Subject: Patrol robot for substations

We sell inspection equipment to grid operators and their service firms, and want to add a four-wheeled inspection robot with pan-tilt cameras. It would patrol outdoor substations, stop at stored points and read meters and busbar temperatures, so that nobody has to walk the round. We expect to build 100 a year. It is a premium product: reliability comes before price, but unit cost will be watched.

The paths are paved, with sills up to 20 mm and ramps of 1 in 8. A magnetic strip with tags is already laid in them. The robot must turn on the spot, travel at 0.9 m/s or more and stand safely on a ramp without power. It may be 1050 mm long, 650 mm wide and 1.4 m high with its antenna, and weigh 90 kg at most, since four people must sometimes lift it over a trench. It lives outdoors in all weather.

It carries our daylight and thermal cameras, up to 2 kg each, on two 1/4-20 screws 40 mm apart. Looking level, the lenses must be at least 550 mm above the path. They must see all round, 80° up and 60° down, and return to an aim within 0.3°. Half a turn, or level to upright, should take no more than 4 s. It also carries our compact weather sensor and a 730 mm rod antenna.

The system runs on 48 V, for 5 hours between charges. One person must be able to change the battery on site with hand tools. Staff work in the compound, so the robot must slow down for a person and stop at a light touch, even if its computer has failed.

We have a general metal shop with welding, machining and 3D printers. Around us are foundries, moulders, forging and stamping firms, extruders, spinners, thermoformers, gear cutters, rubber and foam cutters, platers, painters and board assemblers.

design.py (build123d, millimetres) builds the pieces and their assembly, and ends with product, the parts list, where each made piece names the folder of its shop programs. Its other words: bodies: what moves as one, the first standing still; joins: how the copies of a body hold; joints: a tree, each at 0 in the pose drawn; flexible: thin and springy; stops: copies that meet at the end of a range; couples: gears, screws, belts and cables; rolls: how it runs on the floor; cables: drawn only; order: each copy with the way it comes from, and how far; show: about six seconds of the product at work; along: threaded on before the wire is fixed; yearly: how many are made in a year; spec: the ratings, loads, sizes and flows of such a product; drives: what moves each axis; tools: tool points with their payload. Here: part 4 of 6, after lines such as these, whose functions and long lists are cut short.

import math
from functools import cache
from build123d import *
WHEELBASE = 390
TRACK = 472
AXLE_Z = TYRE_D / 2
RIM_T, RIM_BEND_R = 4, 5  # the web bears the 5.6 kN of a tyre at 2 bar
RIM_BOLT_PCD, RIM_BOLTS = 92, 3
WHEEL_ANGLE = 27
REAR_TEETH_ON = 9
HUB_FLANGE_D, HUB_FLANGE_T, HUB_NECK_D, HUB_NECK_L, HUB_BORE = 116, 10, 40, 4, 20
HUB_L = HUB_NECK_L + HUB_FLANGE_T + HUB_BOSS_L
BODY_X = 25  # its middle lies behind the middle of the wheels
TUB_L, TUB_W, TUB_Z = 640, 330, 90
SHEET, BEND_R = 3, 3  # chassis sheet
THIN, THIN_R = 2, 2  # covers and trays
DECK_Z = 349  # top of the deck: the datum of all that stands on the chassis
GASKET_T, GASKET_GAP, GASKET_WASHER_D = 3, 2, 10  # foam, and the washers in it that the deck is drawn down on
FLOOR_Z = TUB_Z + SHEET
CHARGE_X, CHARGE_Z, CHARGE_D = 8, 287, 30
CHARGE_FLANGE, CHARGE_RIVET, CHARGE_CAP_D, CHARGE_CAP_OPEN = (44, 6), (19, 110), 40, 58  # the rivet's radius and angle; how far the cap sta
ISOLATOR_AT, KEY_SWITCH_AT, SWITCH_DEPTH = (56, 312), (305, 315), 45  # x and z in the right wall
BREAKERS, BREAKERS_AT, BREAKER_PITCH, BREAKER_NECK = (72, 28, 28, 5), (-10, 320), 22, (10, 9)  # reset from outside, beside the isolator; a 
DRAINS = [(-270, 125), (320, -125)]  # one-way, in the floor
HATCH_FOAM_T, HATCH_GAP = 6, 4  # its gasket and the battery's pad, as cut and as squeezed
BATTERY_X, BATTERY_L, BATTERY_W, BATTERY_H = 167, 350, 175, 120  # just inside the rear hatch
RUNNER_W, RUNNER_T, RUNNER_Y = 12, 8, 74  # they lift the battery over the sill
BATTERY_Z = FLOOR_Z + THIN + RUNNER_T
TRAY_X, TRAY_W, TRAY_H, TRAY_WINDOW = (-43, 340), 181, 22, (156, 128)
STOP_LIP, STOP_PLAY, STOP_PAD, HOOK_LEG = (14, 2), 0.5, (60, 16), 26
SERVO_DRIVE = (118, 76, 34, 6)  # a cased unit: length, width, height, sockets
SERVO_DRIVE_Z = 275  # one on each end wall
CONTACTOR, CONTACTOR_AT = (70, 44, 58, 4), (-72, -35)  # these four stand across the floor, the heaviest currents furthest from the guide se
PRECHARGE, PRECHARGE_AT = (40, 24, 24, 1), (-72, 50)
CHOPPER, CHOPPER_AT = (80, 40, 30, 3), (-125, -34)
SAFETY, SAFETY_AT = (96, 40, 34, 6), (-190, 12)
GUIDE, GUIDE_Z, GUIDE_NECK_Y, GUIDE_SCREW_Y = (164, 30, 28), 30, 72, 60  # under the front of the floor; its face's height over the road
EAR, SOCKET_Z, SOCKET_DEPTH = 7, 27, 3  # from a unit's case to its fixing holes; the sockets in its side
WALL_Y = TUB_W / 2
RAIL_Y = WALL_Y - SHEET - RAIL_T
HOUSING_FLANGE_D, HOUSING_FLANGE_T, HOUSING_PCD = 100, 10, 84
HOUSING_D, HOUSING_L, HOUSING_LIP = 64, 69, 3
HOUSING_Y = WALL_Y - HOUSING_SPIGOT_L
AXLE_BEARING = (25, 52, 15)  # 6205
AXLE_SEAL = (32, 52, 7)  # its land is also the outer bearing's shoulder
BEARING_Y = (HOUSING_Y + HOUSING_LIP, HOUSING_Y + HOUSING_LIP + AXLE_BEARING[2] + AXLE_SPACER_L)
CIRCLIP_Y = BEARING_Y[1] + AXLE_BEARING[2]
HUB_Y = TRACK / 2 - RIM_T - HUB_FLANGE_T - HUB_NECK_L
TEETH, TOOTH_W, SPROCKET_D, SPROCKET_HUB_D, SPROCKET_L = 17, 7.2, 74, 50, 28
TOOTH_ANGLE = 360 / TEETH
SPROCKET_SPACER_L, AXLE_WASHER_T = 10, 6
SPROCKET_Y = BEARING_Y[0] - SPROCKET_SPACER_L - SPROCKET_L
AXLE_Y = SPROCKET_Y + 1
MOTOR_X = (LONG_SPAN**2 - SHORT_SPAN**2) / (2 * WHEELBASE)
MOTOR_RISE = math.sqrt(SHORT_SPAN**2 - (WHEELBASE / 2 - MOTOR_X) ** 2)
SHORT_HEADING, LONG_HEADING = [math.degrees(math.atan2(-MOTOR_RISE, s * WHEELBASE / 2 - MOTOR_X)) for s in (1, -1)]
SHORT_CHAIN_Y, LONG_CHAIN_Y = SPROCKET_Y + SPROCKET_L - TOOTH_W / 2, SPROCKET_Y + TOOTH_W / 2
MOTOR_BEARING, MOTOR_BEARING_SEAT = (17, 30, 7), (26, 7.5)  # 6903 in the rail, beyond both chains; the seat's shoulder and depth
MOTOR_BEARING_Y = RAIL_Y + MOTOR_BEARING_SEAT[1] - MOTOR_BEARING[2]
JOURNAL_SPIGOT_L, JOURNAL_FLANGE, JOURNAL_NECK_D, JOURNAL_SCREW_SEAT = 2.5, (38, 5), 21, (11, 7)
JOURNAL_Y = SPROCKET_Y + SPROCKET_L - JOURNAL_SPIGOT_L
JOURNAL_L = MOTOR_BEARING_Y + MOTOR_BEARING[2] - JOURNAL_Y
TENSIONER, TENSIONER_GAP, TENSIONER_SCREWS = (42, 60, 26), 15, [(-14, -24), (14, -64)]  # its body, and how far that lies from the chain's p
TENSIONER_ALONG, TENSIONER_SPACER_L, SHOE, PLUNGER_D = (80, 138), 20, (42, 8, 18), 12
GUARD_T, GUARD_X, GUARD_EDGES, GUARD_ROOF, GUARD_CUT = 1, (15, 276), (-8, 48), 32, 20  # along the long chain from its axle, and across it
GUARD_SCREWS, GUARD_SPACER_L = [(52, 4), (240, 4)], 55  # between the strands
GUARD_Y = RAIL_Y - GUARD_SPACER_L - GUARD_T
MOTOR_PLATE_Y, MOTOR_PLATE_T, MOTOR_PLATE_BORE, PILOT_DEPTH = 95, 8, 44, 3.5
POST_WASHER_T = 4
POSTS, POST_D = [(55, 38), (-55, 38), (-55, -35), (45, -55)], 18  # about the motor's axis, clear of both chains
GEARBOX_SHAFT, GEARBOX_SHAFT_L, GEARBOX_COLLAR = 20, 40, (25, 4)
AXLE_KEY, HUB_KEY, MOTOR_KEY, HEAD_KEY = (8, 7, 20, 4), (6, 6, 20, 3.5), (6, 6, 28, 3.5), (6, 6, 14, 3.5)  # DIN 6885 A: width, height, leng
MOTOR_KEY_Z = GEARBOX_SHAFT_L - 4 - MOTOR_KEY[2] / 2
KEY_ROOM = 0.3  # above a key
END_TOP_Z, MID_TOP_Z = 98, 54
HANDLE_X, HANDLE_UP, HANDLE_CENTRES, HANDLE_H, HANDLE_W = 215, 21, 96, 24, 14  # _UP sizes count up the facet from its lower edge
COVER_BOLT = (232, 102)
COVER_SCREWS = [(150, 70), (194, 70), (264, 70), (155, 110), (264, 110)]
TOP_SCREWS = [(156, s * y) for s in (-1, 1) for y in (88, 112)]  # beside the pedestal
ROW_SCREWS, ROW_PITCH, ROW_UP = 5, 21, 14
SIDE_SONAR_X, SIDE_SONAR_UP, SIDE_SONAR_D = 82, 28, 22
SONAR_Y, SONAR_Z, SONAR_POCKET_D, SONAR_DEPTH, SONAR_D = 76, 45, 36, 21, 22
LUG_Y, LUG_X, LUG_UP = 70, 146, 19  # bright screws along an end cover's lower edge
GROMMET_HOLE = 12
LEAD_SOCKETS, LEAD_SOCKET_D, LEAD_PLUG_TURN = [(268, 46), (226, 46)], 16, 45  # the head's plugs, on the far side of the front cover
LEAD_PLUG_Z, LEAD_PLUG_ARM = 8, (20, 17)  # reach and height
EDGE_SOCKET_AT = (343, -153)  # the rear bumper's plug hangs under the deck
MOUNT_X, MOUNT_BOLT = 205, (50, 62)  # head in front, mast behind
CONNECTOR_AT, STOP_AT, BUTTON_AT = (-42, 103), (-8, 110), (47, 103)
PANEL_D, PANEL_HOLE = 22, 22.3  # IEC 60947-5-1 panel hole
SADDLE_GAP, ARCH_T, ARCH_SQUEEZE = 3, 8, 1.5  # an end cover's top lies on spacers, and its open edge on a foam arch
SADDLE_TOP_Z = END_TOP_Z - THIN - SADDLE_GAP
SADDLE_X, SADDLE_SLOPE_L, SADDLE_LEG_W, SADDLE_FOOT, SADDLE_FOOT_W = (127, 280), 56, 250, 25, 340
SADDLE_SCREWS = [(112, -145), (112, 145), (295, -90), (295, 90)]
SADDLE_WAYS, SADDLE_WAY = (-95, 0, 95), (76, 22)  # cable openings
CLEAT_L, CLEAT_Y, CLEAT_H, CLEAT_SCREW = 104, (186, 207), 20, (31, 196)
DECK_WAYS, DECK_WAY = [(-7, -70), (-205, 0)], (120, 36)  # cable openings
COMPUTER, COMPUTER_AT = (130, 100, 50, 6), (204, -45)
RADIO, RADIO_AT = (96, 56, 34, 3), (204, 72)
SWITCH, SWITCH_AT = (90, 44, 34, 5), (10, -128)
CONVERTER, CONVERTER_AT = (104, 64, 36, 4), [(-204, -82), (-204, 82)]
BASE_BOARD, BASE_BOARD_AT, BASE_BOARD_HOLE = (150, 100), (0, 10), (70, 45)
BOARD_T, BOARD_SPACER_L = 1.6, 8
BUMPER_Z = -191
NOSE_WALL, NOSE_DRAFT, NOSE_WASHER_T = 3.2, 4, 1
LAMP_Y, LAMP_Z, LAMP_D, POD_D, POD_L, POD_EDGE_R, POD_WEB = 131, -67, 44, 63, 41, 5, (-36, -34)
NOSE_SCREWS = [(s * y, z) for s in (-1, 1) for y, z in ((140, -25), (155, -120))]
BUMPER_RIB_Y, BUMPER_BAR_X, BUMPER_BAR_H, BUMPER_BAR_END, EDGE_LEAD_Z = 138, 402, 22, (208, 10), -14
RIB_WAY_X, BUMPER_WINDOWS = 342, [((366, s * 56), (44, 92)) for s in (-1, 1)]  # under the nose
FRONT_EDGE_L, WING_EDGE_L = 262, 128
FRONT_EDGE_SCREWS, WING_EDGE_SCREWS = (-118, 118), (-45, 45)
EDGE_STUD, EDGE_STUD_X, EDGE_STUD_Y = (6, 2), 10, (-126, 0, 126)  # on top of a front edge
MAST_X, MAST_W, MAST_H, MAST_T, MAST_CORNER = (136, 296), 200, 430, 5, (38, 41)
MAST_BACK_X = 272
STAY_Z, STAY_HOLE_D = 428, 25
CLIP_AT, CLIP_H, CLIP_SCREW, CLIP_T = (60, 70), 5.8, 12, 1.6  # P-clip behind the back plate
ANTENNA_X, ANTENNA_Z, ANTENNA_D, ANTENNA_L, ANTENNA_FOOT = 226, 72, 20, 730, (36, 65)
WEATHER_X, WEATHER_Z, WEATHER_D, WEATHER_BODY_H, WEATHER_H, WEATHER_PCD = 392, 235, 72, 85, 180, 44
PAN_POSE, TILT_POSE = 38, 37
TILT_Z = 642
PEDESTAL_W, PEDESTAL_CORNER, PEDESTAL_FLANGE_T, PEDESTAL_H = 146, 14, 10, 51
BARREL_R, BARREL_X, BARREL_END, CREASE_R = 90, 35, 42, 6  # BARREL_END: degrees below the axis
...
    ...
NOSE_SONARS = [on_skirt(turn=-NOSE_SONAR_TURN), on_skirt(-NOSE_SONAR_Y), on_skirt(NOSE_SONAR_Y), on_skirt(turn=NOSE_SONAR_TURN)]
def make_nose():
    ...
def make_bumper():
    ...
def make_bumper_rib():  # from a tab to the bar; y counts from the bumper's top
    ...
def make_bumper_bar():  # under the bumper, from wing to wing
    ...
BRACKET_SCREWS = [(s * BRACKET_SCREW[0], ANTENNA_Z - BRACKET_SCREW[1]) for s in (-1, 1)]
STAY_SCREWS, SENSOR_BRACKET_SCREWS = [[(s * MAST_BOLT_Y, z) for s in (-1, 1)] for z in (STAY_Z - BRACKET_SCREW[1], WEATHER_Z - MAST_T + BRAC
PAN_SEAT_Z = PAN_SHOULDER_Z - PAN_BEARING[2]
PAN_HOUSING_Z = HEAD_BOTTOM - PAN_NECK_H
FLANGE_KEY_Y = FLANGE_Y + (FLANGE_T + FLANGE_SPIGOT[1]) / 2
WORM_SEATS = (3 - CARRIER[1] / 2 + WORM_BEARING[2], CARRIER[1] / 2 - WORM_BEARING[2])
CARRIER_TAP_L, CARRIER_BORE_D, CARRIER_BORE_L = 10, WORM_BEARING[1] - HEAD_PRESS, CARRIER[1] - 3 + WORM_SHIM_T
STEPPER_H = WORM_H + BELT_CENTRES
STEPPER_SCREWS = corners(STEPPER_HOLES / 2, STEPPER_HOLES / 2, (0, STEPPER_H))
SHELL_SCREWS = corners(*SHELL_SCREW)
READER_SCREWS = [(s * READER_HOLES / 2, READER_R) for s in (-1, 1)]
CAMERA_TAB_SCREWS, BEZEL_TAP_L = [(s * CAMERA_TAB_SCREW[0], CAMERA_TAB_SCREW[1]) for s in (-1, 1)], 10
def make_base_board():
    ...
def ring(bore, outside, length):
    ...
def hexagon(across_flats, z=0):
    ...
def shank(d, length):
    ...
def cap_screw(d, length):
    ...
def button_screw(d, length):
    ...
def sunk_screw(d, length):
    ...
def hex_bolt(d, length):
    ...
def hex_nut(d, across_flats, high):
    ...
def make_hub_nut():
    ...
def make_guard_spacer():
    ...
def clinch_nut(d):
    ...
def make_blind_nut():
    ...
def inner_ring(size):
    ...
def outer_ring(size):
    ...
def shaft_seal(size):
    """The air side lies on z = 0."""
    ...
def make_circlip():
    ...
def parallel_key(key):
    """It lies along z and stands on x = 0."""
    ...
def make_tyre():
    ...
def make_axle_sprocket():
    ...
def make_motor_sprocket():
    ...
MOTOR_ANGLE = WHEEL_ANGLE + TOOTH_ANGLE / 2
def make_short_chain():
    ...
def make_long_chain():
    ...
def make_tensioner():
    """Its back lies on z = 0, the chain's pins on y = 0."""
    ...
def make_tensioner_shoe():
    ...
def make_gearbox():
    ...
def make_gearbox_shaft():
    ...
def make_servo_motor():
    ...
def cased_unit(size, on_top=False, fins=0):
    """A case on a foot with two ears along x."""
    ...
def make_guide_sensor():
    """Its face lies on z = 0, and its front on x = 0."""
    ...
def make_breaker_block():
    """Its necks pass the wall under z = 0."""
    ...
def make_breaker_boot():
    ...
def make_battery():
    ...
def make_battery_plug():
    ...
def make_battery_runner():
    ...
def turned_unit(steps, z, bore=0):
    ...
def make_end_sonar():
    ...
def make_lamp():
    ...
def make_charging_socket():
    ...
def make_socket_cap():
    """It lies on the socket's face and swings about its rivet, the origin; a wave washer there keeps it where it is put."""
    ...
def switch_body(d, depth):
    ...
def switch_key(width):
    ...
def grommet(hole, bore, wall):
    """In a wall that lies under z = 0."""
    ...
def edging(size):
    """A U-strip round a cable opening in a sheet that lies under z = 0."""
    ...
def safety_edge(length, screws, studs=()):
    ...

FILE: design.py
def make_worm_wheel():
    pitch_r, pressure, middle = MODULE * WHEEL_TEETH / 2, math.radians(20), WHEEL_HUB_L + WHEEL_FACE / 2
    involute = lambda angle: math.tan(angle) - angle
    half_gap = lambda r: math.degrees((WORM_LEAD / 2 + BACKLASH) / (2 * pitch_r) - involute(pressure) + involute(math.acos(pitch_r * math.cos(pressure) / r)))
    radii = (pitch_r - 1.25 * MODULE, pitch_r, pitch_r + 1.5 * MODULE)
    down, up = [[polar(r, s * half_gap(r)) for r in radii] for s in (-1, 1)]
    hob = Axis((pitch_r + WHEEL_GASH_R, 0, 0), (0, 1, 0))
    with BuildSketch() as gap:
        with BuildLine():
            ThreePointArc(*down[::-1])
            Line(down[0], up[0])
            ThreePointArc(*up)
            Line(up[2], down[2])
        make_face()
    gash = Rot(-LEAD_ANGLE, 0, 0) * Solid.revolve(gap.face().rotate(hob, -50), 100, hob)
    with BuildPart() as wheel:
        with BuildSketch(Plane.XZ):
            with Locations((WHEEL_RIM_D / 2, middle)):
                Rectangle(radii[2] - WHEEL_RIM_D / 2, WHEEL_FACE, align=(Align.MIN, Align.CENTER))
                Rectangle((WHEEL_RIM_D - WHEEL_HUB_D) / 2, WHEEL_WEB_T, align=(Align.MAX, Align.CENTER))
            with Locations((SHAFT_D / 2 + 0.01, 0)):
                Rectangle((WHEEL_HUB_D - SHAFT_D) / 2, WHEEL_L, align=Align.MIN)
            with Locations((WORM_CENTRES, middle)):  # the throat
                Circle(WORM_D / 2 - MODULE, mode=Mode.SUBTRACT)
        revolve(axis=Axis.Z)
        with Locations((0, 0, middle)):
            with PolarLocations(0, WHEEL_TEETH):
                add(gash, mode=Mode.SUBTRACT, clean=False)
        extrude(keyway(HEAD_KEY, SHAFT_D), WHEEL_L, mode=Mode.SUBTRACT)
        with Locations(*bolt_circle(WHEEL_HOLE_PCD, WHEEL_HOLES, 180 / WHEEL_HOLES)):
            Hole(WHEEL_HOLE_D / 2)
    return wheel.part


def dowel(d, length):
    with BuildPart() as pin:
        revolve(half_section(contour([(d, length)], edge=d / 10)), Axis.Z)
    return pin.part


def make_pan_nut():
    with BuildPart() as nut:
        add(ring(SHAFT_D, 38, PAN_NUT_H))
        with PolarLocations(19, 4):
            Box(4, 5, 3 * PAN_NUT_H, mode=Mode.SUBTRACT)
    return nut.part


def make_slip_ring():
    with BuildPart() as stator:
        Cylinder(SLIP_RING_FLANGE[0] / 2, SLIP_RING_FLANGE[1], align=DOWN)
        Cylinder(SLIP_RING_D / 2, SLIP_RING_L, align=DOWN)
        Hole(SLIP_ROTOR_D / 2 + 0.05, 10)
        with Locations(*bolt_circle(SLIP_RING_PCD, 3)):
            Hole(CLEAR[3] / 2)
    return stator.part


def make_slip_rotor():
    return turned_unit([(SLIP_ROTOR_D - 0.06, 20)], -10)


def make_encoder_reader():
    with BuildPart() as reader:
        Box(*READER, align=UP)
        with Locations(*[(x, 0, READER[2]) for x, _ in READER_SCREWS]):
            CounterBoreHole(CLEAR[3] / 2, COUNTERBORE[3][0] / 2, 4)
    return reader.part


def make_stepper():
    with BuildPart() as motor:
        with BuildSketch():
            RectangleRounded(STEPPER_W, STEPPER_W, 3)
        extrude(amount=-STEPPER_L)
        with BuildSketch(Plane.XY.offset(-STEPPER_FLANGE_T)):
            with GridLocations(STEPPER_W, STEPPER_W, 2, 2):
                RectangleRounded(19, 19, 4)
        extrude(amount=-STEPPER_L, mode=Mode.SUBTRACT)
        Cylinder(STEPPER_PILOT / 2, 1.6, align=UP)
        with GridLocations(STEPPER_HOLES, STEPPER_HOLES, 2, 2):
            Hole(5 / 2)
        Cylinder(STEPPER_SHAFT / 2 + 0.05, 20, mode=Mode.SUBTRACT)
    return motor.part


def make_stepper_shaft():
    with BuildPart() as shaft:
        add(turned_unit([(STEPPER_SHAFT, 31)], -10))
        with Locations((STEPPER_SHAFT / 2 - WORM_FLAT[1], 0, 6)):
            Box(2, STEPPER_SHAFT, 15, align=(Align.MIN, Align.CENTER, Align.MIN), mode=Mode.SUBTRACT)
    return shaft.part


PULLEY_R = [teeth * BELT_PITCH / 2 / math.pi - 0.254 for teeth in PULLEY_TEETH]  # over the teeth
PULLEY_Z, PULLEY_SCREW_Z, PULLEY_HUB_D = STEPPER_PLATE_T + 2, 12.5, 17


def pulley(k, bore):
    with BuildPart() as part:
        with BuildSketch(Plane.XY.offset(1)):
            Circle(PULLEY_R[k])
            with PolarLocations(PULLEY_R[k] - 0.2, PULLEY_TEETH[k]):
                Circle(0.55, mode=Mode.SUBTRACT)
        extrude(amount=BELT_W + 1)
        with Locations((0, 0, 0), (0, 0, BELT_W + 2)):
            Cylinder(PULLEY_R[k] + 2, 1, align=UP)
        with Locations((0, 0, PULLEY_L)):
            Cylinder(PULLEY_HUB_D / 2, PULLEY_L - BELT_W - 3, align=DOWN)
        Hole(bore / 2)
        with Locations(Location((PULLEY_HUB_D / 2, 0, PULLEY_SCREW_Z), (0, 90, 0))):
            Hole(3 / 2, PULLEY_HUB_D / 2)
    return part.part


def make_belt():
    def loop(extra):
        big, small = PULLEY_R[1] + extra, PULLEY_R[0] + extra
        lean = math.degrees(math.asin((big - small) / BELT_CENTRES))
        low, high = [Vector(polar(big, a)) for a in (180 - lean, lean)], [Vector(0, BELT_CENTRES) + Vector(polar(small, a)) for a in (lean, 180 - lean)]
        return Wire([Edge.make_three_point_arc(low[0], (0, -big), low[1]), Edge.make_line(low[1], high[0]), Edge.make_three_point_arc(high[0], (0, BELT_CENTRES + small), high[1]), Edge.make_line(high[1], low[0])])

    with BuildPart() as belt:
        extrude(Face(loop(0.8), [loop(0.02)]), BELT_W, dir=(0, 0, 1))
    return belt.part


def camera(width, top, back, front, lens_d, lens_front):
    with BuildPart() as unit:
        with BuildSketch(Plane.XY.offset(back)):
            with Locations((0, CAMERA_TRAY_Y)):
                RectangleRounded(width, top - CAMERA_TRAY_Y, 3, align=(Align.CENTER, Align.MIN))
        extrude(amount=front - back)
        with Locations((0, 0, front)):
            Cylinder(lens_d / 2, lens_front - front, align=UP)
        with Locations((0, 0, lens_front)):
            Cone(lens_d / 4, lens_d / 2 - 3, 5, align=DOWN, mode=Mode.SUBTRACT)
        with Locations(*[Location((0, CAMERA_TRAY_Y, z), (90, 0, 0)) for z in CAMERA_FEET]):  # 1/4-20 UNC
            Hole(6.35 / 2, 8)
    return unit.part


def make_camera_screw():
    with BuildPart() as screw:
        revolve(Plane.XZ * outline(shank(6.35, 12) + [(5.5, 0), (5.5, 1), (3.5, 3.3), (0, 3.3)]), Axis.Z)
        extrude(hexagon(4, 3.3), -2, mode=Mode.SUBTRACT)
    return screw.part


# ---- Where everything stands
def up(z):
    return Pos(0, 0, z)


def spread(frames, points, z=0, turn=Pos()):
    """A place at each point in each of the frames."""
    return [frame * Pos(x, y, z) * turn for frame in frames for x, y in points]


def each(frames, *places):
    return [frame * place for frame in frames for place in places]


BODY = Pos(BODY_X, 0, DECK_Z)
ENDS = [BODY * Rot(0, 0, 180), BODY]  # front, rear
WALLS = each(ENDS, Plane.YZ.offset(TUB_L / 2 - SHEET).location)  # z outward from the inner face
HATCH = WALLS[1] * up(SHEET + HATCH_GAP)
BACKS = [WALLS[0], HATCH]  # what carries each nose and bumper
NOSES = [ENDS[0], ENDS[1] * Pos(SHEET + HATCH_GAP, 0)]
GUIDE_FRAME = ENDS[0] * Pos(TUB_L / 2, 0, GUIDE_Z - DECK_Z)
FLOOR = up(FLOOR_Z)
SIDES = [Rot(0, 0, turn) * Location((0, 0, AXLE_Z), (90, 0, 0)) for turn in (0, 180)]  # left, right; z outward
STATIONS = each(SIDES, Pos(WHEELBASE / 2, 0), Pos(-WHEELBASE / 2, 0))
WHEELS = ["left rear wheel", "left front wheel", "right front wheel", "right rear wheel"]  # on each side the short chain's first
AXLES = [at * Rot(0, 0, WHEEL_ANGLE + TOOTH_ANGLE * REAR_TEETH_ON * ("rear" in name)) for at, name in zip(STATIONS, WHEELS)]
MOTORS = each(SIDES, Pos(MOTOR_X, MOTOR_RISE))
OUTPUTS = each(MOTORS, Rot(0, 0, MOTOR_ANGLE))
TENSIONERS = each(SIDES, STRANDS[0] * up(RAIL_Y), STRANDS[1] * up(RAIL_Y - TENSIONER_SPACER_L))  # on each side the short chain's first
GUARDS = each(SIDES, LONG_RUN * up(GUARD_Y))
CHARGER = SIDES[0] * Pos(CHARGE_X, CHARGE_Z - AXLE_Z, WALL_Y)
CHARGER_CAP = CHARGER * Pos(*polar(*CHARGE_RIVET), CHARGE_FLANGE[1]) * Rot(0, 0, CHARGE_RIVET[1] + 180 + CHARGE_CAP_OPEN)
ISOLATOR, KEY_SWITCH = [SIDES[1] * Pos(-x, z - AXLE_Z, WALL_Y) for x, z in (ISOLATOR_AT, KEY_SWITCH_AT)]
BREAKER_BLOCK = Plane((BREAKERS_AT[0], WALL_Y - SHEET, BREAKERS_AT[1]), x_dir=(1, 0, 0), z_dir=(0, -1, 0)).location
STOP, HOOK = FLOOR * Pos(STOP_X, 0, THIN), FLOOR * Pos(STOP_X + BATTERY_L + HATCH_GAP, 0, THIN) * Rot(0, 0, 180)  # x toward the battery
DOCK = STOP * PLUG_SEAT.location
BUMPER_RIBS = each(NOSES, *[Location((0, s * BUMPER_RIB_Y + SHEET / 2, BUMPER_Z), (90, 0, 0)) for s in (-1, 1)])
BUMPER_BARS = each(NOSES, up(BUMPER_Z) * Plane.YZ.offset(BUMPER_BAR_X).location)
SLOPES = [(end, side) for end in ENDS for side in (-1, 1)]
HANDLES = [end * on_side(side, HANDLE_X, HANDLE_UP) for end, side in SLOPES]
COVER_BOLTS = [end * on_side(side, *COVER_BOLT) for end, side in SLOPES]
SIDE_SONARS = [BODY * on_side(side, s * SIDE_SONAR_X, SIDE_SONAR_UP) for side in (-1, 1) for s in (-1, 1)]
SONARS = each(ENDS, *SONAR_FRAMES)
CONTROLS = spread([BODY], [CONNECTOR_AT, STOP_AT, BUTTON_AT], MID_TOP_Z)
LEAD_WALLS = [(ENDS[0] * on_side(-1, *at) * Rot(0, 0, LEAD_PLUG_TURN), THIN) for at in LEAD_SOCKETS] + [(BODY * Pos(*EDGE_SOCKET_AT, -SHEET) * FLIP, SHEET)]  # outer face and thickness
LEAD_WALLS += [(face, SHEET) for face in spread(WALLS, WALL_SOCKETS[:1], SHEET, Rot(0, 0, -90)) + spread(WALLS[:1], WALL_SOCKETS[1:], SHEET, Rot(0, 0, 180))]  # both noses, the front bumper
COVER_CLIPS = [ENDS[0] * LEAD_CLIP_SCREW * Rot(0, 0, -90)] + [BODY * at * Rot(0, 0, 90) for at in SIDE_CLIP_SCREWS]  # at the screw, x toward the cable
MAST = BODY * up(END_TOP_Z)
MAST_BACK = MAST * Plane.YZ.offset(MAST_BACK_X).location
MAST_CLIP = MAST_BACK * Pos(*CLIP_AT, MAST_T)
MAST_WASHERS = spread([MAST_BACK], STAY_SCREWS, -SHEET, FLIP) + spread([MAST_BACK], SENSOR_BRACKET_SCREWS, 0, FLIP)
ANTENNA, WEATHER = MAST * Pos(ANTENNA_X, 0, ANTENNA_Z), MAST * Pos(WEATHER_X, 0, WEATHER_Z)
PEDESTAL = BODY * Pos(-MOUNT_X, 0, END_TOP_Z)
POST = Pos(BODY_X - MOUNT_X, 0, TILT_Z)  # on the pan axis, standing still
PAN = POST * Rot(0, 0, PAN_POSE)
TILT = PAN * Rot(0, TILT_POSE, 0)
ACROSS = Plane((0, 0, 0), x_dir=(0, 0, 1), z_dir=(0, 1, 0)).location
TILT_AXLE = TILT * ACROSS
TILT_ENDS = [TILT_AXLE * FLIP, TILT_AXLE]  # left, right; z outward
HEAD_SIDES = [PAN * Rot(0, 0, turn) * Location((0, -SIDE_Y, 0), (90, 0, 0)) for turn in (0, 180)]
HEAD_FLOOR = PAN * up(HEAD_FLOOR_Z)
GEARS = [HEAD_FLOOR * Pos(WORM_CENTRES, 0), PAN * Pos(0, -SIDE_Y, WORM_CENTRES) * ACROSS]  # pan, tilt
GEAR_ENDS = each(GEARS, Plane((0, CARRIER[1] / 2, 0), x_dir=(-1, 0, 0), z_dir=(0, 1, 0)).location)
WORM_AXES = each(GEARS, up(WORM_H) * Rot(-90, 0, 0))
WORMS = [axis * Rot(0, 0, WHEEL_TEETH * pose % 360) for axis, pose in zip(WORM_AXES, (PAN_POSE, -TILT_POSE))]
STEPPERS = each(GEAR_ENDS, Pos(0, STEPPER_H))
PULLEYS = each(STEPPERS, up(PULLEY_Z)), each(WORMS, up(CARRIER[1] / 2 + PULLEY_Z))
READERS = [HEAD_FLOOR * Pos(0, READER_R, BRIDGE_H - READER_SPACER_L) * FLIP, HEAD_SIDES[0] * Pos(0, -READER_R) * FLIP]
CAMERAS = [TILT * Plane((0, s * CAMERA_Y, 0), x_dir=(0, -1, 0), z_dir=(-1, 0, 0)).location for s in (-1, 1)]  # thermal, daylight
BEZELS = each(CAMERAS, up(CASE_FRONT + CASE_GAP))
CAPS = each(CAMERAS, up(CASE_BACK - CASE_GAP) * Rot(0, 180, 0))
OUT_X = Rot(0, 90, 0)
ACROSS_FLOOR = Rot(0, 0, 90)

PLACES = {
    # Chassis
    "Tub": [up(TUB_Z)],
    "Front wall": WALLS[:1],
    "End wall": WALLS[1:],
    "Battery tray": [FLOOR],
    "Tub nut": spread([FLOOR], FLOOR_SCREWS + BATTERY_STOP_SCREWS, -SHEET, FLIP),
    "Wall nut": spread(WALLS[:1], NOSE_SCREWS + BUMPER_SCREWS + GUIDE_SLOTS, 0, FLIP),
    "Servo drive nut": spread(WALLS, SERVO_DRIVE_SCREWS, SHEET),
    "Blind nut": spread(WALLS[1:], HATCH_SCREWS, 0, FLIP),
    "Floor drain": spread([FLOOR], DRAINS, -SHEET, FLIP),
    "Hatch gasket": [HATCH * up(-HATCH_FOAM_T)],
    "Hatch washer": spread([HATCH], HATCH_SCREWS, -HATCH_GAP),
    "Hatch": [HATCH],
    "Hatch nut": spread([HATCH], HATCH_NUTS, 0, FLIP),
    "Hatch screw": spread([HATCH], HATCH_SCREWS[:2], 2 * SHEET) + spread([HATCH], HATCH_SCREWS[2:], SHEET),
    "Battery runner": spread([FLOOR], [(TRAY_X[1], s * RUNNER_Y) for s in (-1, 1)], THIN),
    "Battery pad": [HOOK * up(STOP_TOP - HOOK_LEG + STOP_PAD[1] / 2 + 2) * Plane.YZ.location],
    "Battery": [Pos(BATTERY_X, 0, BATTERY_Z)],
    "Battery stop": [STOP],
    "Battery stop screw": spread([STOP], STOP_FEET, SHEET),
    "Battery hook": [HOOK],
    "Battery plug": [DOCK],
    "Battery plug screw": spread([DOCK], PLUG_SCREWS, 3),
    "Servo drive": spread(WALLS, [(0, SERVO_DRIVE_Z - DECK_Z)], 0, FLIP),
    "Servo drive screw": spread(WALLS, SERVO_DRIVE_SCREWS, -THIN, FLIP),
    "Contactor": [FLOOR * Pos(*CONTACTOR_AT) * ACROSS_FLOOR],
    "Breaker block": [BREAKER_BLOCK],
    "Breaker boot": spread([BREAKER_BLOCK], BREAKER_NECKS, -SHEET, FLIP),
    "Precharge relay": [FLOOR * Pos(*PRECHARGE_AT) * ACROSS_FLOOR],
    "Brake chopper": [FLOOR * Pos(*CHOPPER_AT) * ACROSS_FLOOR],
    "Safety controller": [FLOOR * Pos(*SAFETY_AT) * ACROSS_FLOOR],
    "Floor screw": spread([FLOOR], FLOOR_SCREWS, THIN),
    "Guide bracket": [GUIDE_FRAME],
    "Guide washer": spread(WALLS[:1], GUIDE_SLOTS, 2 * SHEET),
    "Guide bracket screw": spread(WALLS[:1], GUIDE_SLOTS, 2 * SHEET + LARGE_WASHER[1]),
    "Guide sensor": [GUIDE_FRAME],
    "Guide screw": spread([GUIDE_FRAME * Plane.YZ.location], GUIDE_SCREWS, SHEET),
    "Guide grommet": spread([FLOOR], [GUIDE_LEAD]),
    "Charging socket": [CHARGER],
    "Socket cap": [CHARGER_CAP],
    "Isolator": [ISOLATOR],
    "Isolator key": [ISOLATOR],
    "Brake release": [KEY_SWITCH],
    "Brake release key": [KEY_SWITCH],
    "Socket nut": each([CHARGER, ISOLATOR], up(-SHEET) * FLIP),
    "Key switch nut": [KEY_SWITCH * up(-SHEET) * FLIP],
    # Drive modules
    "Drive rail": each(SIDES, up(RAIL_Y)),
    "Motor plate": each(MOTORS, up(MOTOR_PLATE_Y)),
    "Motor post": spread(MOTORS, POSTS, MOTOR_PLATE_Y + MOTOR_PLATE_T),
    "Post washer": spread(MOTORS, POSTS, MOTOR_PLATE_Y, FLIP),
    "Post screw": spread(MOTORS, POSTS, MOTOR_PLATE_Y - POST_WASHER_T, FLIP),
    "Gearbox": each(MOTORS, up(MOTOR_PLATE_Y)),
    "Servo motor": each(MOTORS, up(MOTOR_PLATE_Y)),
    "Gearbox shaft": each(OUTPUTS, up(MOTOR_PLATE_Y)),
    "Gearbox screw": spread(MOTORS, GEARBOX_SCREWS, MOTOR_PLATE_Y + MOTOR_PLATE_T),
    "Motor key": each(OUTPUTS, Pos(GEARBOX_SHAFT / 2 - MOTOR_KEY[3], 0, MOTOR_PLATE_Y + MOTOR_KEY_Z)),
    "Motor spacer": each(OUTPUTS, up(SPROCKET_Y - MOTOR_SPACER_L)),
    "Motor sprocket": each(OUTPUTS, up(SPROCKET_Y)),
    "Motor journal": each(OUTPUTS, up(JOURNAL_Y)),
    "Motor end screw": each(OUTPUTS, up(JOURNAL_Y + JOURNAL_L - JOURNAL_SCREW_SEAT[1])),
    "Motor bearing outer": each(MOTORS, up(MOTOR_BEARING_Y)),
    "Motor bearing inner": each(OUTPUTS, up(MOTOR_BEARING_Y)),
    "Short chain": each(MOTORS, up(SHORT_CHAIN_Y) * Rot(0, 0, SHORT_HEADING)),
    "Long chain": each(MOTORS, up(LONG_CHAIN_Y) * Rot(0, 0, LONG_HEADING)),
    "Chain tensioner": TENSIONERS,
    "Tensioner shoe": TENSIONERS,
    "Tensioner spacer": spread(TENSIONERS[1::2], TENSIONER_SCREWS),
    "Short tensioner screw": spread(TENSIONERS[::2], TENSIONER_SCREWS, -TENSIONER[2], FLIP),
    "Long tensioner screw": spread(TENSIONERS[1::2], TENSIONER_SCREWS, -TENSIONER[2], FLIP),
    "Chain guard": GUARDS,
    "Guard spacer": spread(GUARDS, GUARD_SCREWS, GUARD_T + GUARD_SPACER_L, FLIP),
    "Guard screw": spread(GUARDS, GUARD_SCREWS, 0, FLIP),
    # Wheel units
    "Bearing housing": each(STATIONS, up(HOUSING_Y)),
    "Housing screw": spread(STATIONS, HOUSING_SCREWS, WALL_Y + HOUSING_FLANGE_T),
    "Axle bearing outer": each(STATIONS, *map(up, BEARING_Y)),
    "Axle bearing inner": each(AXLES, *map(up, BEARING_Y)),
    "Bearing spacer": each(AXLES, up(BEARING_Y[0] + AXLE_BEARING[2])),
    "Circlip": each(STATIONS, up(CIRCLIP_Y)),
    "Axle seal": each(STATIONS, up(HOUSING_Y + HOUSING_L - 1) * FLIP),
    "Axle": each(AXLES, up(AXLE_Y)),
    "Sprocket spacer": each(AXLES, up(SPROCKET_Y + SPROCKET_L)),
    "Axle key": each(AXLES, Pos(AXLE_BEARING[0] / 2 - AXLE_KEY[3], 0, AXLE_Y + AXLE_KEY_Z)),
    "Axle sprocket": [axle * (up(SPROCKET_Y) if k % 2 else up(SPROCKET_Y + SPROCKET_L) * FLIP) for k, axle in enumerate(AXLES)],
    "Axle end washer": each(AXLES, up(SPROCKET_Y) * FLIP),
    "Axle end screw": each(AXLES, up(SPROCKET_Y - AXLE_WASHER_T) * FLIP),
    "Hub key": each(AXLES, Pos(HUB_BORE / 2 - HUB_KEY[3], 0, AXLE_Y + HUB_KEY_Z)),
    "Hub": each(AXLES, up(HUB_Y)),
    "Hub washer": each(AXLES, up(HUB_Y + HUB_L)),
    "Hub nut": each(AXLES, up(HUB_Y + HUB_L + 3)),
    "Rim half": each(AXLES, up(TRACK / 2) * FLIP, up(TRACK / 2)),
    "Tyre": each(AXLES, up(TRACK / 2)),
    "Rim washer": spread(AXLES, bolt_circle(RIM_BOLT_PCD, RIM_BOLTS), TRACK / 2 + RIM_T),
    "Rim bolt": spread(AXLES, bolt_circle(RIM_BOLT_PCD, RIM_BOLTS), TRACK / 2 + RIM_T + 2),
    "Rim nut": spread(AXLES, RIM_HOLES, TRACK / 2 + RIM_T),
    "Rim screw": spread(AXLES, RIM_HOLES, HUB_Y + HUB_NECK_L, FLIP),
    # Noses and bumpers
    "Nose": NOSES,
    "Nose washer": spread(BACKS, NOSE_SCREWS, SHEET + NOSE_WALL),
    "Nose screw": spread(BACKS, NOSE_SCREWS, SHEET + NOSE_WALL + 0.85 * NOSE_WASHER_T),
    "Lamp": spread(BACKS, [(-LAMP_Y, LAMP_Z), (LAMP_Y, LAMP_Z)], SHEET + POD_L),

    "Nose sonar": each(NOSES, *NOSE_SONARS),
    "Bumper": NOSES,
    "Bumper rib": BUMPER_RIBS,
    "Bumper bar": BUMPER_BARS,
    "Bumper screw": spread(WALLS[:1], BUMPER_SCREWS, 2 * SHEET),
    "Rear bumper screw": spread([HATCH], BUMPER_SCREWS[::2], 2 * SHEET),
    "Bumper grommet": spread(BUMPER_RIBS[:1], [(RIB_WAY_X, EDGE_LEAD_Z)], SHEET),
    "Bar grommet": spread(BUMPER_BARS, [(EDGE_SOCKET_AT[1], EDGE_LEAD_Z)], SHEET),
    "Front edge": each(NOSES, FRONT_EDGE),
    "Wing edge": each(NOSES, WING_EDGES[0]),
    "Last wing edge": each(NOSES, WING_EDGES[1]),
    "Edge screw": each(NOSES, *EDGE_SCREWS),
    # Deck
    "Deck": [BODY],
    "Cover lug": each(ENDS, *[Pos(x, y) * Rot(0, 0, heading) for x, y, heading in LUG_FACETS]),
    "Deck nut": spread([BODY], SADDLE_FEET + UNIT_SCREWS, -SHEET, FLIP) + spread([BODY], DECK_SCREWS),
    "Deck gasket": [BODY * up(-SHEET - GASKET_T)],
    "Deck washer": spread([BODY], DECK_SCREWS, -SHEET, FLIP),
    "Deck screw": spread([BODY], DECK_SCREWS, -2 * SHEET - GASKET_GAP, FLIP),
    "Deck edging": spread([BODY], DECK_WAYS),
    "Cleat": ENDS,
    "Cleat screw": spread([BODY], corners(*CLEAT_SCREW), -SHEET, FLIP),
    "Computer": [BODY * Pos(*COMPUTER_AT) * Rot(0, 0, 90)],
    "Radio": [BODY * Pos(*RADIO_AT)],
    "Network switch": [BODY * Pos(*SWITCH_AT)],
    "Converter 24 V": [BODY * Pos(*CONVERTER_AT[0])],
    "Converter 12 V": [BODY * Pos(*CONVERTER_AT[1]) * Rot(0, 0, 180)],
    "Unit screw": spread([BODY], UNIT_SCREWS, THIN),
    "Base board": [BODY * Pos(*BASE_BOARD_AT, BOARD_SPACER_L)],
    "Base board spacer": spread([BODY], corners(*BASE_BOARD_HOLE, BASE_BOARD_AT)),
    "Base board screw": spread([BODY], corners(*BASE_BOARD_HOLE, BASE_BOARD_AT), BOARD_SPACER_L + BOARD_T),
    "Cover gasket": [BODY],
    # Covers
    "Saddle": ENDS,
    "Saddle screw": spread(ENDS, SADDLE_SCREWS, SHEET),
    "Saddle edging": spread(each(ENDS, Plane.YZ.offset(SADDLE_X[0] + SHEET).location), [(y, SOCKET_Z) for y in SADDLE_WAYS]),
    "Mount nut": spread(ENDS, MOUNT_BOLTS, SADDLE_TOP_Z - SHEET, FLIP),
    "Mount spacer": spread(ENDS, MOUNT_BOLTS, SADDLE_TOP_Z),
    "Top spacer": spread(ENDS[:1], TOP_SCREWS, SADDLE_TOP_Z),
    "Cover nut": each(COVER_BOLTS, up(-THIN - SHEET) * FLIP),
    "Middle seal": each(ENDS, Plane.YZ.offset(SADDLE_X[0] - GASKET_T).location),
    "Saddle seal": each(ENDS, Plane.YZ.offset(SADDLE_X[0] + SHEET).location),
    "Front cover": ENDS[:1],
    "Rear cover": ENDS[1:],
    "Middle cover": [BODY],
    "Cover washer": COVER_BOLTS,
    "Cover bolt": each(COVER_BOLTS, up(1.6)),
    "Cover screw": [end * on_side(side, *at) for end, side in SLOPES for at in COVER_SCREWS],
    "Top screw": spread(ENDS[:1], TOP_SCREWS, END_TOP_Z),
    "Lug screw": each(ENDS, *[facet(*at) * Pos(0, LUG_UP) for at in LUG_FACETS]),
    "Row screw": [BODY * on_side(side, x, ROW_UP) for side in (-1, 1) for x in ROW_X],
    "Handle": HANDLES,
    "Handle plate": each(HANDLES, up(-THIN) * FLIP),
    "Handle screw": spread(HANDLES, [(-HANDLE_CENTRES / 2, 0), (HANDLE_CENTRES / 2, 0)], -THIN - SHEET, FLIP),
    "Sonar cup": SONARS,
    "End sonar": each(SONARS, Pos(-SONAR_DEPTH, 0) * OUT_X),
    "Cover vent": [ENDS[0] * VENT],
    "Ring well": [PEDESTAL * up(-THIN)],
    "Lead socket": [face * up(-wall) for face, wall in LEAD_WALLS],
    "Lead socket nut": [face for face, _ in LEAD_WALLS],
    "Lead plug": [face * up(LEAD_PLUG_Z - wall) for face, wall in LEAD_WALLS],
    "Lead clip": each(COVER_CLIPS[:1], Pos(CLIP_SCREW, 0)),
    "Clip nut": each(COVER_CLIPS, up(-THIN) * FLIP),
    "Antenna grommet": [MAST * Pos(MOUNT_X, 0)],
    "Side sonar": SIDE_SONARS,
    "Sonar nut": SIDE_SONARS,
    "Deck connector": CONTROLS[:1],
    "Stop button": CONTROLS[1:2],
    "Stop mushroom": CONTROLS[1:2],
    "Start button": CONTROLS[2:],
    "Panel nut": each(CONTROLS, up(-THIN) * FLIP),
    # Mast
    "Mast foot": [MAST],
    "Mast side": [MAST * Location((0, y, 0), (90, 0, 0)) for y in (MAST_T - MAST_W / 2, MAST_W / 2)],
    "Mast back": [MAST_BACK],
    "Mast bolt": spread([MAST], MOUNT_BOLTS, MAST_T),
    "Antenna bracket": [MAST * Pos(MAST_BACK_X, 0, ANTENNA_Z) * Rot(0, 0, 180)],
    "Antenna stay": [MAST * Pos(MAST_BACK_X, 0, STAY_Z) * Rot(0, 0, 180)],
    "Stay grommet": [MAST * Pos(ANTENNA_X, 0, STAY_Z)],
    "Sensor bracket": [MAST * Pos(MAST_BACK_X + MAST_T, 0, WEATHER_Z - MAST_T) * FLIP],
    "Bracket screw": spread([MAST_BACK], BRACKET_SCREWS, -SHEET, FLIP),
    "Mast washer": MAST_WASHERS,
    "Stay screw": each(MAST_WASHERS[:2], up(LARGE_WASHER[1])),
    "Sensor bracket screw": each(MAST_WASHERS[2:], up(LARGE_WASHER[1])),
    "Cable clip": each(COVER_CLIPS[1:] + [MAST_CLIP], Pos(CLIP_SCREW, 0)),
    "Clip screw": each(COVER_CLIPS + [MAST_CLIP], up(CLIP_T)),
    "Antenna": [ANTENNA],
    "Antenna nut": [ANTENNA * up(-SHEET) * FLIP],
    "Weather sensor": [WEATHER],
    "Wind head": [WEATHER],
    "Sensor gland": [WEATHER * FLIP],
    "Sensor screw": spread([WEATHER], bolt_circle(WEATHER_PCD, 3, 60), -MAST_T, FLIP),
    # Pan joint
    "Pedestal": [PEDESTAL],
    "Pedestal foot": [PEDESTAL],
    "Pedestal bolt": spread([PEDESTAL], corners(*MOUNT_BOLT), PEDESTAL_FLANGE_T),
    "Pedestal screw": each([PEDESTAL], *CHEEK_SCREWS),
    "Gland": each([PEDESTAL], *GLANDS),
    "Pan shaft": [POST * up(PAN_SHAFT_Z)],
    "Pan shaft screw": spread([POST], bolt_circle(PAN_FLANGE_PCD, 4, 45), PAN_SHAFT_Z, FLIP),
    "Slip ring": [POST * up(PAN_SHAFT_Z)],
    "Slip rotor": [PAN * up(PAN_SHAFT_Z)],
    "Slip ring screw": spread([POST], bolt_circle(SLIP_RING_PCD, 3), PAN_SHAFT_Z - SLIP_RING_FLANGE[1], FLIP),
    "Pan housing": [PAN * up(PAN_HOUSING_Z)],
    "Pan housing screw": spread([HEAD_FLOOR], bolt_circle(PAN_PCD, 4, 45)),
    "Pan seal": [PAN * up(PAN_HOUSING_Z + 1)],
    "Pan bearing cone": [POST * up(PAN_SEAT_Z), POST * up(PAN_WHEEL_Z) * FLIP],
    "Pan bearing cup": [PAN * up(PAN_SEAT_Z), PAN * up(PAN_WHEEL_Z) * FLIP],
    "Pan nut": [POST * up(PAN_NUT_Z)],
    "Head floor": [PAN * up(HEAD_BOTTOM)],
    "Pan bridge": [HEAD_FLOOR * up(BRIDGE_H)],
    "Bridge grommet": [HEAD_FLOOR * up(BRIDGE_H + SHEET)],
    "Bridge spacer": spread([HEAD_FLOOR], BRIDGE_POSTS),
    "Bridge screw": spread([HEAD_FLOOR], BRIDGE_POSTS, BRIDGE_H + SHEET),
    "Lead tube": [PAN * up(PAN_SHAFT_Z + 1)],
    "Head board": [HEAD_FLOOR * Pos(HEAD_BOARD_X, 0, BOARD_SPACER_L) * Rot(0, 0, -90)],
    "Head board spacer": spread([HEAD_FLOOR], HEAD_BOARD_SCREWS),
    "Head board screw": spread([HEAD_FLOOR], HEAD_BOARD_SCREWS, BOARD_SPACER_L + BOARD_T),
    # Worm drives: the pan's first, then the tilt's
    "Worm wheel": [POST * up(PAN_WHEEL_Z), TILT_AXLE * up(TILT_WHEEL_Y)],
    "Wheel key": [frame * Pos(SHAFT_D / 2 - HEAD_KEY[3], 0, z + WHEEL_L / 2) for frame, z in ((POST, PAN_WHEEL_Z), (TILT_AXLE, TILT_WHEEL_Y))],
    "Encoder ring": [POST * up(PAN_NUT_Z - ENCODER_T), TILT_AXLE * up(TILT_WHEEL_Y - ENCODER_T)],
    "Encoder reader": READERS,
    "Reader spacer": spread(READERS[:1], [(x, 0) for x, _ in READER_SCREWS], -READER_SPACER_L),
    "Reader screw": spread(READERS, [(x, 0) for x, _ in READER_SCREWS], READER[2] - 4),
    "Worm carrier": GEARS,
    "Carrier screw": spread(GEARS, corners(*CARRIER_SCREW), CARRIER_BASE_T),
    "Carrier dowel": spread(GEARS, CARRIER_DOWELS, -DOWEL[1] / 2),
    "Worm shim": each(WORM_AXES, up(CARRIER[1] / 2 - CARRIER_BORE_L)),
    "Worm": WORMS,
    "Worm bearing outer": each(WORM_AXES, up(WORM_SEATS[0] - WORM_BEARING[2]), up(WORM_SEATS[1])),
    "Worm bearing inner": each(WORMS, up(WORM_SEATS[0] - WORM_BEARING[2]), up(WORM_SEATS[1])),
    "Stepper plate": GEAR_ENDS,
    "Stepper plate screw": spread(GEAR_ENDS, STEPPER_PLATE_SCREWS, STEPPER_PLATE_T),
    "Stepper": STEPPERS,
    "Stepper shaft": STEPPERS,
    "Stepper screw": spread(GEAR_ENDS, STEPPER_SCREWS, -STEPPER_FLANGE_T, FLIP),
    "Motor pulley": PULLEYS[0],
    "Worm pulley": PULLEYS[1],
    "Motor pulley screw": each(PULLEYS[0], Pos(STEPPER_SHAFT / 2 - WORM_FLAT[1] + 5, 0, PULLEY_SCREW_Z) * OUT_X),
    "Worm pulley screw": each(PULLEYS[1], Pos(WORM_BEARING[0] / 2 - WORM_FLAT[1] + 5, 0, PULLEY_SCREW_Z) * OUT_X),
    "Belt": each(GEAR_ENDS, Pos(0, WORM_H, PULLEY_Z + 1.5)),
    # Head body and tilt joint
    "Head side": HEAD_SIDES,
    "Side screw": spread([PAN], sorted(SIDE_SCREWS, key=lambda at: at[1]), HEAD_BOTTOM, FLIP),
    "Side dowel": spread([HEAD_FLOOR], sorted(SIDE_DOWELS, key=lambda at: at[1]), DOWEL[1] / 2, FLIP),
    "Tie rod": spread(HEAD_SIDES[:1], TIE_RODS, 0, FLIP),
    "Tie rod screw": spread(HEAD_SIDES, TIE_RODS, SIDE_T),
    "Head shell": [PAN, PAN * Rot(0, 0, 180)],
    "Shell tape": each(HEAD_SIDES, up(SIDE_T - SIDE_LIP - TAPE_W)),
    "Shell screw": spread([PAN], SHELL_SCREWS, HEAD_BOTTOM - THIN, FLIP),
    "Shell strap": [PAN * up(BARREL_R - THIN - SHELL_PLAY - SHEET)],
    "Shell gasket": [PAN * up(BARREL_R - THIN - SHELL_PLAY)],
    "Shell strap screw": spread([PAN], corners(*STRAP_SCREW), BARREL_R),
    "Tilt bearing outer": HEAD_SIDES,
    "Tilt bearing inner": each(TILT_ENDS, up(SIDE_Y)),
    "Tilt seal": each(HEAD_SIDES, up(SIDE_T - TILT_SEAL_DEPTH + TILT_SEAL[2]) * FLIP),
    "Tilt shaft": [TILT_AXLE],
    "Lead bush": [TILT_AXLE * Location((0, LEAD_BUSH_T - (COLLAR_D - 1) / 2, TILT_WAY_Y), (90, 0, 0))],
    "Tilt spacer": [TILT_AXLE * up(-SIDE_Y)],
    "Flange key": each(TILT_ENDS, Pos(SHAFT_D / 2 - HEAD_KEY[3], 0, FLANGE_KEY_Y)),
    "Tilt flange": each(TILT_ENDS, up(FLANGE_Y)),
    "O-ring": each(TILT_ENDS, up(FLANGE_Y + FLANGE_T + (FLANGE_SPIGOT[1] + O_RING_SEAT[1]) / 2)),
    "Flange set screw": each(TILT_ENDS, Pos(keyway_top(HEAD_KEY, SHAFT_D) - KEY_ROOM + 16, 0, FLANGE_Y + FLANGE_T / 2) * OUT_X),
    "Cross screw": each(TILT_ENDS, Location((-CROSS_SCREW_R, 0, FLANGE_Y + FLANGE_T / 2), (0, -90, 0))),
    "Tilt stop pin": spread(TILT_ENDS[:1], [polar(TILT_PIN_R, TILT_PIN_ANGLE)], FLANGE_Y + FLANGE_T, FLIP),
    "Flange screw": spread(TILT_ENDS, [(y, x) for x, y in FLANGE_SCREWS], FLANGE_Y + COUNTERBORE[5][1], FLIP),
    # Cameras
    "Left camera housing": CAMERAS[:1],
    "Right camera housing": CAMERAS[1:],
    "Housing gasket": each(CAMERAS, up(CASE_FRONT), up(CASE_BACK - CASE_GASKET_T)),
    "Bezel": BEZELS,
    "Bezel screw": spread(BEZELS, CASE_SCREWS, BEZEL_T - COUNTERBORE[3][1]),
    "Rear cap": CAPS,
    "Cap screw": spread(CAPS, CASE_SCREWS, CAP_T - COUNTERBORE[3][1]),
    "Camera tray": each(BEZELS, Plane((0, CAMERA_TRAY_Y, 0), x_dir=(0, 0, -1), z_dir=(0, 1, 0)).location),
    "Tray screw": spread(BEZELS, CAMERA_TAB_SCREWS, -CAMERA_TRAY_T, FLIP),
    "Thermal camera": CAMERAS[:1],
    "Daylight camera": CAMERAS[1:],
    "Camera screw": each(CAMERAS, *[Location((0, CAMERA_TRAY_Y - CAMERA_TRAY_T, z), (90, 0, 0)) for z in CAMERA_FEET]),
    "Window ring": [BEZELS[0] * up(GLASS_SEAT - 2 * GLASS_T)],
    "Germanium window": [BEZELS[0] * up(GLASS_SEAT - 2 * GLASS_T + 1)],
    "Glass window": [BEZELS[1] * up(GLASS_SEAT - GLASS_T)],
}


def copies(name, piece):
    return [place * piece for place in PLACES[name]]


if __name__ == "__main__":
    assembly = Compound(children=[
        *copies("Tub", make_tub()),  # Tub
        *copies("Front wall", make_front_wall()),  # Front wall
        *copies("End wall", make_end_wall()),  # End wall
        *copies("Battery tray", make_battery_tray()),  # Battery tray
        *copies("Tub nut", clinch_nut(5)),  # Tub nut
        *copies("Wall nut", clinch_nut(5)),  # Wall nut
        *copies("Servo drive nut", clinch_nut(5)),  # Servo drive nut
        *copies("Blind nut", make_blind_nut()),  # Blind nut
        *copies("Floor drain", grommet(GROMMET_HOLE, 0, SHEET)),  # Floor drain
        *copies("Hatch gasket", make_hatch_gasket()),  # Hatch gasket
        *copies("Hatch washer", ring(5.3, 15, HATCH_GAP)),  # Hatch washer
        *copies("Hatch", make_hatch()),  # Hatch
        *copies("Hatch nut", clinch_nut(5)),  # Hatch nut
        *copies("Hatch screw", button_screw(5, 16)),  # Hatch screw
        *copies("Battery runner", make_battery_runner()),  # Battery runner
        *copies("Battery pad", make_battery_pad()),  # Battery pad
        *copies("Battery", make_battery()),  # Battery
        *copies("Battery stop", make_battery_stop()),  # Battery stop
        *copies("Battery stop screw", cap_screw(5, 12)),  # Battery stop screw
        *copies("Battery hook", make_battery_hook()),  # Battery hook
        *copies("Battery plug", make_battery_plug()),  # Battery plug
        *copies("Battery plug screw", cap_screw(3, 8)),  # Battery plug screw
        *copies("Servo drive", cased_unit(SERVO_DRIVE, True, 4)),  # Servo drive
        *copies("Servo drive screw", button_screw(5, 8)),  # Servo drive screw
        *copies("Contactor", cased_unit(CONTACTOR, True)),  # Contactor
        *copies("Breaker block", make_breaker_block()),  # Breaker block
        *copies("Breaker boot", make_breaker_boot()),  # Breaker boot
        *copies("Precharge relay", cased_unit(PRECHARGE, True)),  # Precharge relay
        *copies("Brake chopper", cased_unit(CHOPPER, True, 1)),  # Brake chopper
        *copies("Safety controller", cased_unit(SAFETY, True)),  # Safety controller
        *copies("Floor screw", button_screw(5, 8)),  # Floor screw
        *copies("Guide bracket", make_guide_bracket()),  # Guide bracket
        *copies("Guide washer", ring(5.3, *LARGE_WASHER)),  # Guide washer
        *copies("Guide bracket screw", button_screw(5, 12)),  # Guide bracket screw
        *copies("Guide sensor", make_guide_sensor()),  # Guide sensor
        *copies("Guide screw", button_screw(5, 10)),  # Guide screw
        *copies("Guide grommet", grommet(GROMMET_HOLE, 4.2, SHEET)),  # Guide grommet
        *copies("Charging socket", make_charging_socket()),  # Charging socket
        *copies("Socket cap", make_socket_cap()),  # Socket cap
        *copies("Isolator", switch_body(CHARGE_D, SWITCH_DEPTH)),  # Isolator
        *copies("Isolator key", switch_key(40)),  # Isolator key
        *copies("Brake release", switch_body(PANEL_D, SWITCH_DEPTH)),  # Brake release
        *copies("Brake release key", switch_key(22)),  # Brake release key
        *copies("Socket nut", hex_nut(CHARGE_D, 36, 5)),  # Socket nut
        *copies("Key switch nut", hex_nut(PANEL_D, 26, 4)),  # Key switch nut
        *copies("Drive rail", make_drive_rail()),  # Drive rail
        *copies("Motor plate", make_motor_plate()),  # Motor plate
        *copies("Motor post", make_motor_post()),  # Motor post
        *copies("Post washer", ring(8.4, 23, POST_WASHER_T)),  # Post washer
        *copies("Post screw", cap_screw(8, 70)),  # Post screw
        *copies("Gearbox", make_gearbox()),  # Gearbox
        *copies("Servo motor", make_servo_motor()),  # Servo motor
        *copies("Gearbox shaft", make_gearbox_shaft()),  # Gearbox shaft
        *copies("Gearbox screw", sunk_screw(6, 16)),  # Gearbox screw
        *copies("Motor key", parallel_key(MOTOR_KEY)),  # Motor key
        *copies("Motor spacer", make_motor_spacer()),  # Motor spacer
        *copies("Motor sprocket", make_motor_sprocket()),  # Motor sprocket
        *copies("Motor journal", make_motor_journal()),  # Motor journal
        *copies("Motor end screw", cap_screw(6, 30)),  # Motor end screw
        *copies("Motor bearing outer", outer_ring(MOTOR_BEARING)),  # Motor bearing outer
        *copies("Motor bearing inner", inner_ring(MOTOR_BEARING)),  # Motor bearing inner
        *copies("Short chain", make_short_chain()),  # Short chain
        *copies("Long chain", make_long_chain()),  # Long chain
        *copies("Chain tensioner", make_tensioner()),  # Chain tensioner
        *copies("Tensioner shoe", make_tensioner_shoe()),  # Tensioner shoe
        *copies("Tensioner spacer", ring(6.4, 14, TENSIONER_SPACER_L)),  # Tensioner spacer
        *copies("Short tensioner screw", cap_screw(6, 35)),  # Short tensioner screw
        *copies("Long tensioner screw", cap_screw(6, 55)),  # Long tensioner screw
        *copies("Chain guard", make_chain_guard()),  # Chain guard
        *copies("Guard spacer", make_guard_spacer()),  # Guard spacer
        *copies("Guard screw", button_screw(5, 10)),  # Guard screw
        *copies("Bearing housing", make_bearing_housing()),  # Bearing housing
        *copies("Housing screw", cap_screw(8, 25)),  # Housing screw
        *copies("Axle bearing outer", outer_ring(AXLE_BEARING)),  # Axle bearing outer
        *copies("Axle bearing inner", inner_ring(AXLE_BEARING)),  # Axle bearing inner
        *copies("Bearing spacer", make_bearing_spacer()),  # Bearing spacer
        *copies("Circlip", make_circlip()),  # Circlip
        *copies("Axle seal", shaft_seal(AXLE_SEAL)),  # Axle seal
        *copies("Axle", make_axle()),  # Axle
        *copies("Sprocket spacer", make_sprocket_spacer()),  # Sprocket spacer
        *copies("Axle key", parallel_key(AXLE_KEY)),  # Axle key
        *copies("Axle sprocket", make_axle_sprocket()),  # Axle sprocket
        *copies("Axle end washer", ring(10.5, 34, AXLE_WASHER_T)),  # Axle end washer
        *copies("Axle end screw", cap_screw(10, 25)),  # Axle end screw
        *copies("Hub key", parallel_key(HUB_KEY)),  # Hub key
        *copies("Hub", make_hub()),  # Hub
        *copies("Hub washer", ring(17, 30, 3)),  # Hub washer
        *copies("Hub nut", make_hub_nut()),  # Hub nut
        *copies("Rim half", make_rim_half()),  # Rim half
        *copies("Tyre", make_tyre()),  # Tyre
        *copies("Rim washer", ring(10.5, 20, 2)),  # Rim washer
        *copies("Rim bolt", hex_bolt(10, 20)),  # Rim bolt
        *copies("Rim nut", clinch_nut(5)),  # Rim nut
        *copies("Rim screw", cap_screw(5, 20)),  # Rim screw
        *copies("Nose", make_nose()),  # Nose
        *copies("Nose washer", ring(5.2, 11, NOSE_WASHER_T)),  # Nose washer
        *copies("Nose screw", button_screw(5, 10)),  # Nose screw
        *copies("Lamp", make_lamp()),  # Lamp
        *copies("Nose sonar", make_end_sonar()),  # Nose sonar
        *copies("Bumper", make_bumper()),  # Bumper
        *copies("Bumper rib", make_bumper_rib()),  # Bumper rib
        *copies("Bumper bar", make_bumper_bar()),  # Bumper bar
        *copies("Bumper screw", button_screw(5, 10)),  # Bumper screw
        *copies("Rear bumper screw", button_screw(5, 8)),  # Rear bumper screw
        *copies("Bumper grommet", grommet(GROMMET_HOLE, 8, SHEET)),  # Bumper grommet
        *copies("Bar grommet", grommet(GROMMET_HOLE, 8, SHEET)),  # Bar grommet

        *copies("Front edge", safety_edge(FRONT_EDGE_L, FRONT_EDGE_SCREWS, EDGE_STUD_Y)),  # Front edge
        *copies("Wing edge", safety_edge(WING_EDGE_L, WING_EDGE_SCREWS)),  # Wing edge
        *copies("Last wing edge", safety_edge(WING_EDGE_L, WING_EDGE_SCREWS)),  # Last wing edge
        *copies("Edge screw", button_screw(3, 8)),  # Edge screw
        *copies("Deck", make_deck()),  # Deck
        *copies("Cover lug", make_cover_lug()),  # Cover lug
        *copies("Deck nut", clinch_nut(5)),  # Deck nut
        *copies("Deck gasket", make_deck_gasket()),  # Deck gasket
        *copies("Deck washer", ring(5.3, GASKET_WASHER_D, GASKET_GAP)),  # Deck washer
        *copies("Deck screw", button_screw(5, 12)),  # Deck screw
        *copies("Deck edging", edging(DECK_WAY)),  # Deck edging
        *copies("Cleat", make_cleat()),  # Cleat
        *copies("Cleat screw", button_screw(4, 10)),  # Cleat screw
        *copies("Computer", cased_unit(COMPUTER, fins=8)),  # Computer
        *copies("Radio", cased_unit(RADIO)),  # Radio
        *copies("Network switch", cased_unit(SWITCH)),  # Network switch
        *copies("Converter 24 V", cased_unit(CONVERTER, fins=5)),  # Converter 24 V
        *copies("Converter 12 V", cased_unit(CONVERTER, fins=5)),  # Converter 12 V
        *copies("Unit screw", button_screw(5, 8)),  # Unit screw
        *copies("Base board", make_base_board()),  # Base board
        *copies("Base board spacer", ring(3.2, 6, BOARD_SPACER_L)),  # Base board spacer
        *copies("Base board screw", cap_screw(3, 14)),  # Base board screw
        *copies("Cover gasket", make_cover_gasket()),  # Cover gasket
        *copies("Saddle", make_saddle()),  # Saddle
        *copies("Saddle screw", button_screw(5, 10)),  # Saddle screw
        *copies("Saddle edging", edging(SADDLE_WAY)),  # Saddle edging
        *copies("Mount nut", clinch_nut(6)),  # Mount nut
        *copies("Mount spacer", ring(7.4, 22, SADDLE_GAP)),  # Mount spacer
        *copies("Top spacer", ring(4.3, 10, SADDLE_GAP)),  # Top spacer
        *copies("Cover nut", clinch_nut(6)),  # Cover nut
        *copies("Middle seal", make_middle_seal()),  # Middle seal
        *copies("Saddle seal", make_saddle_seal()),  # Saddle seal
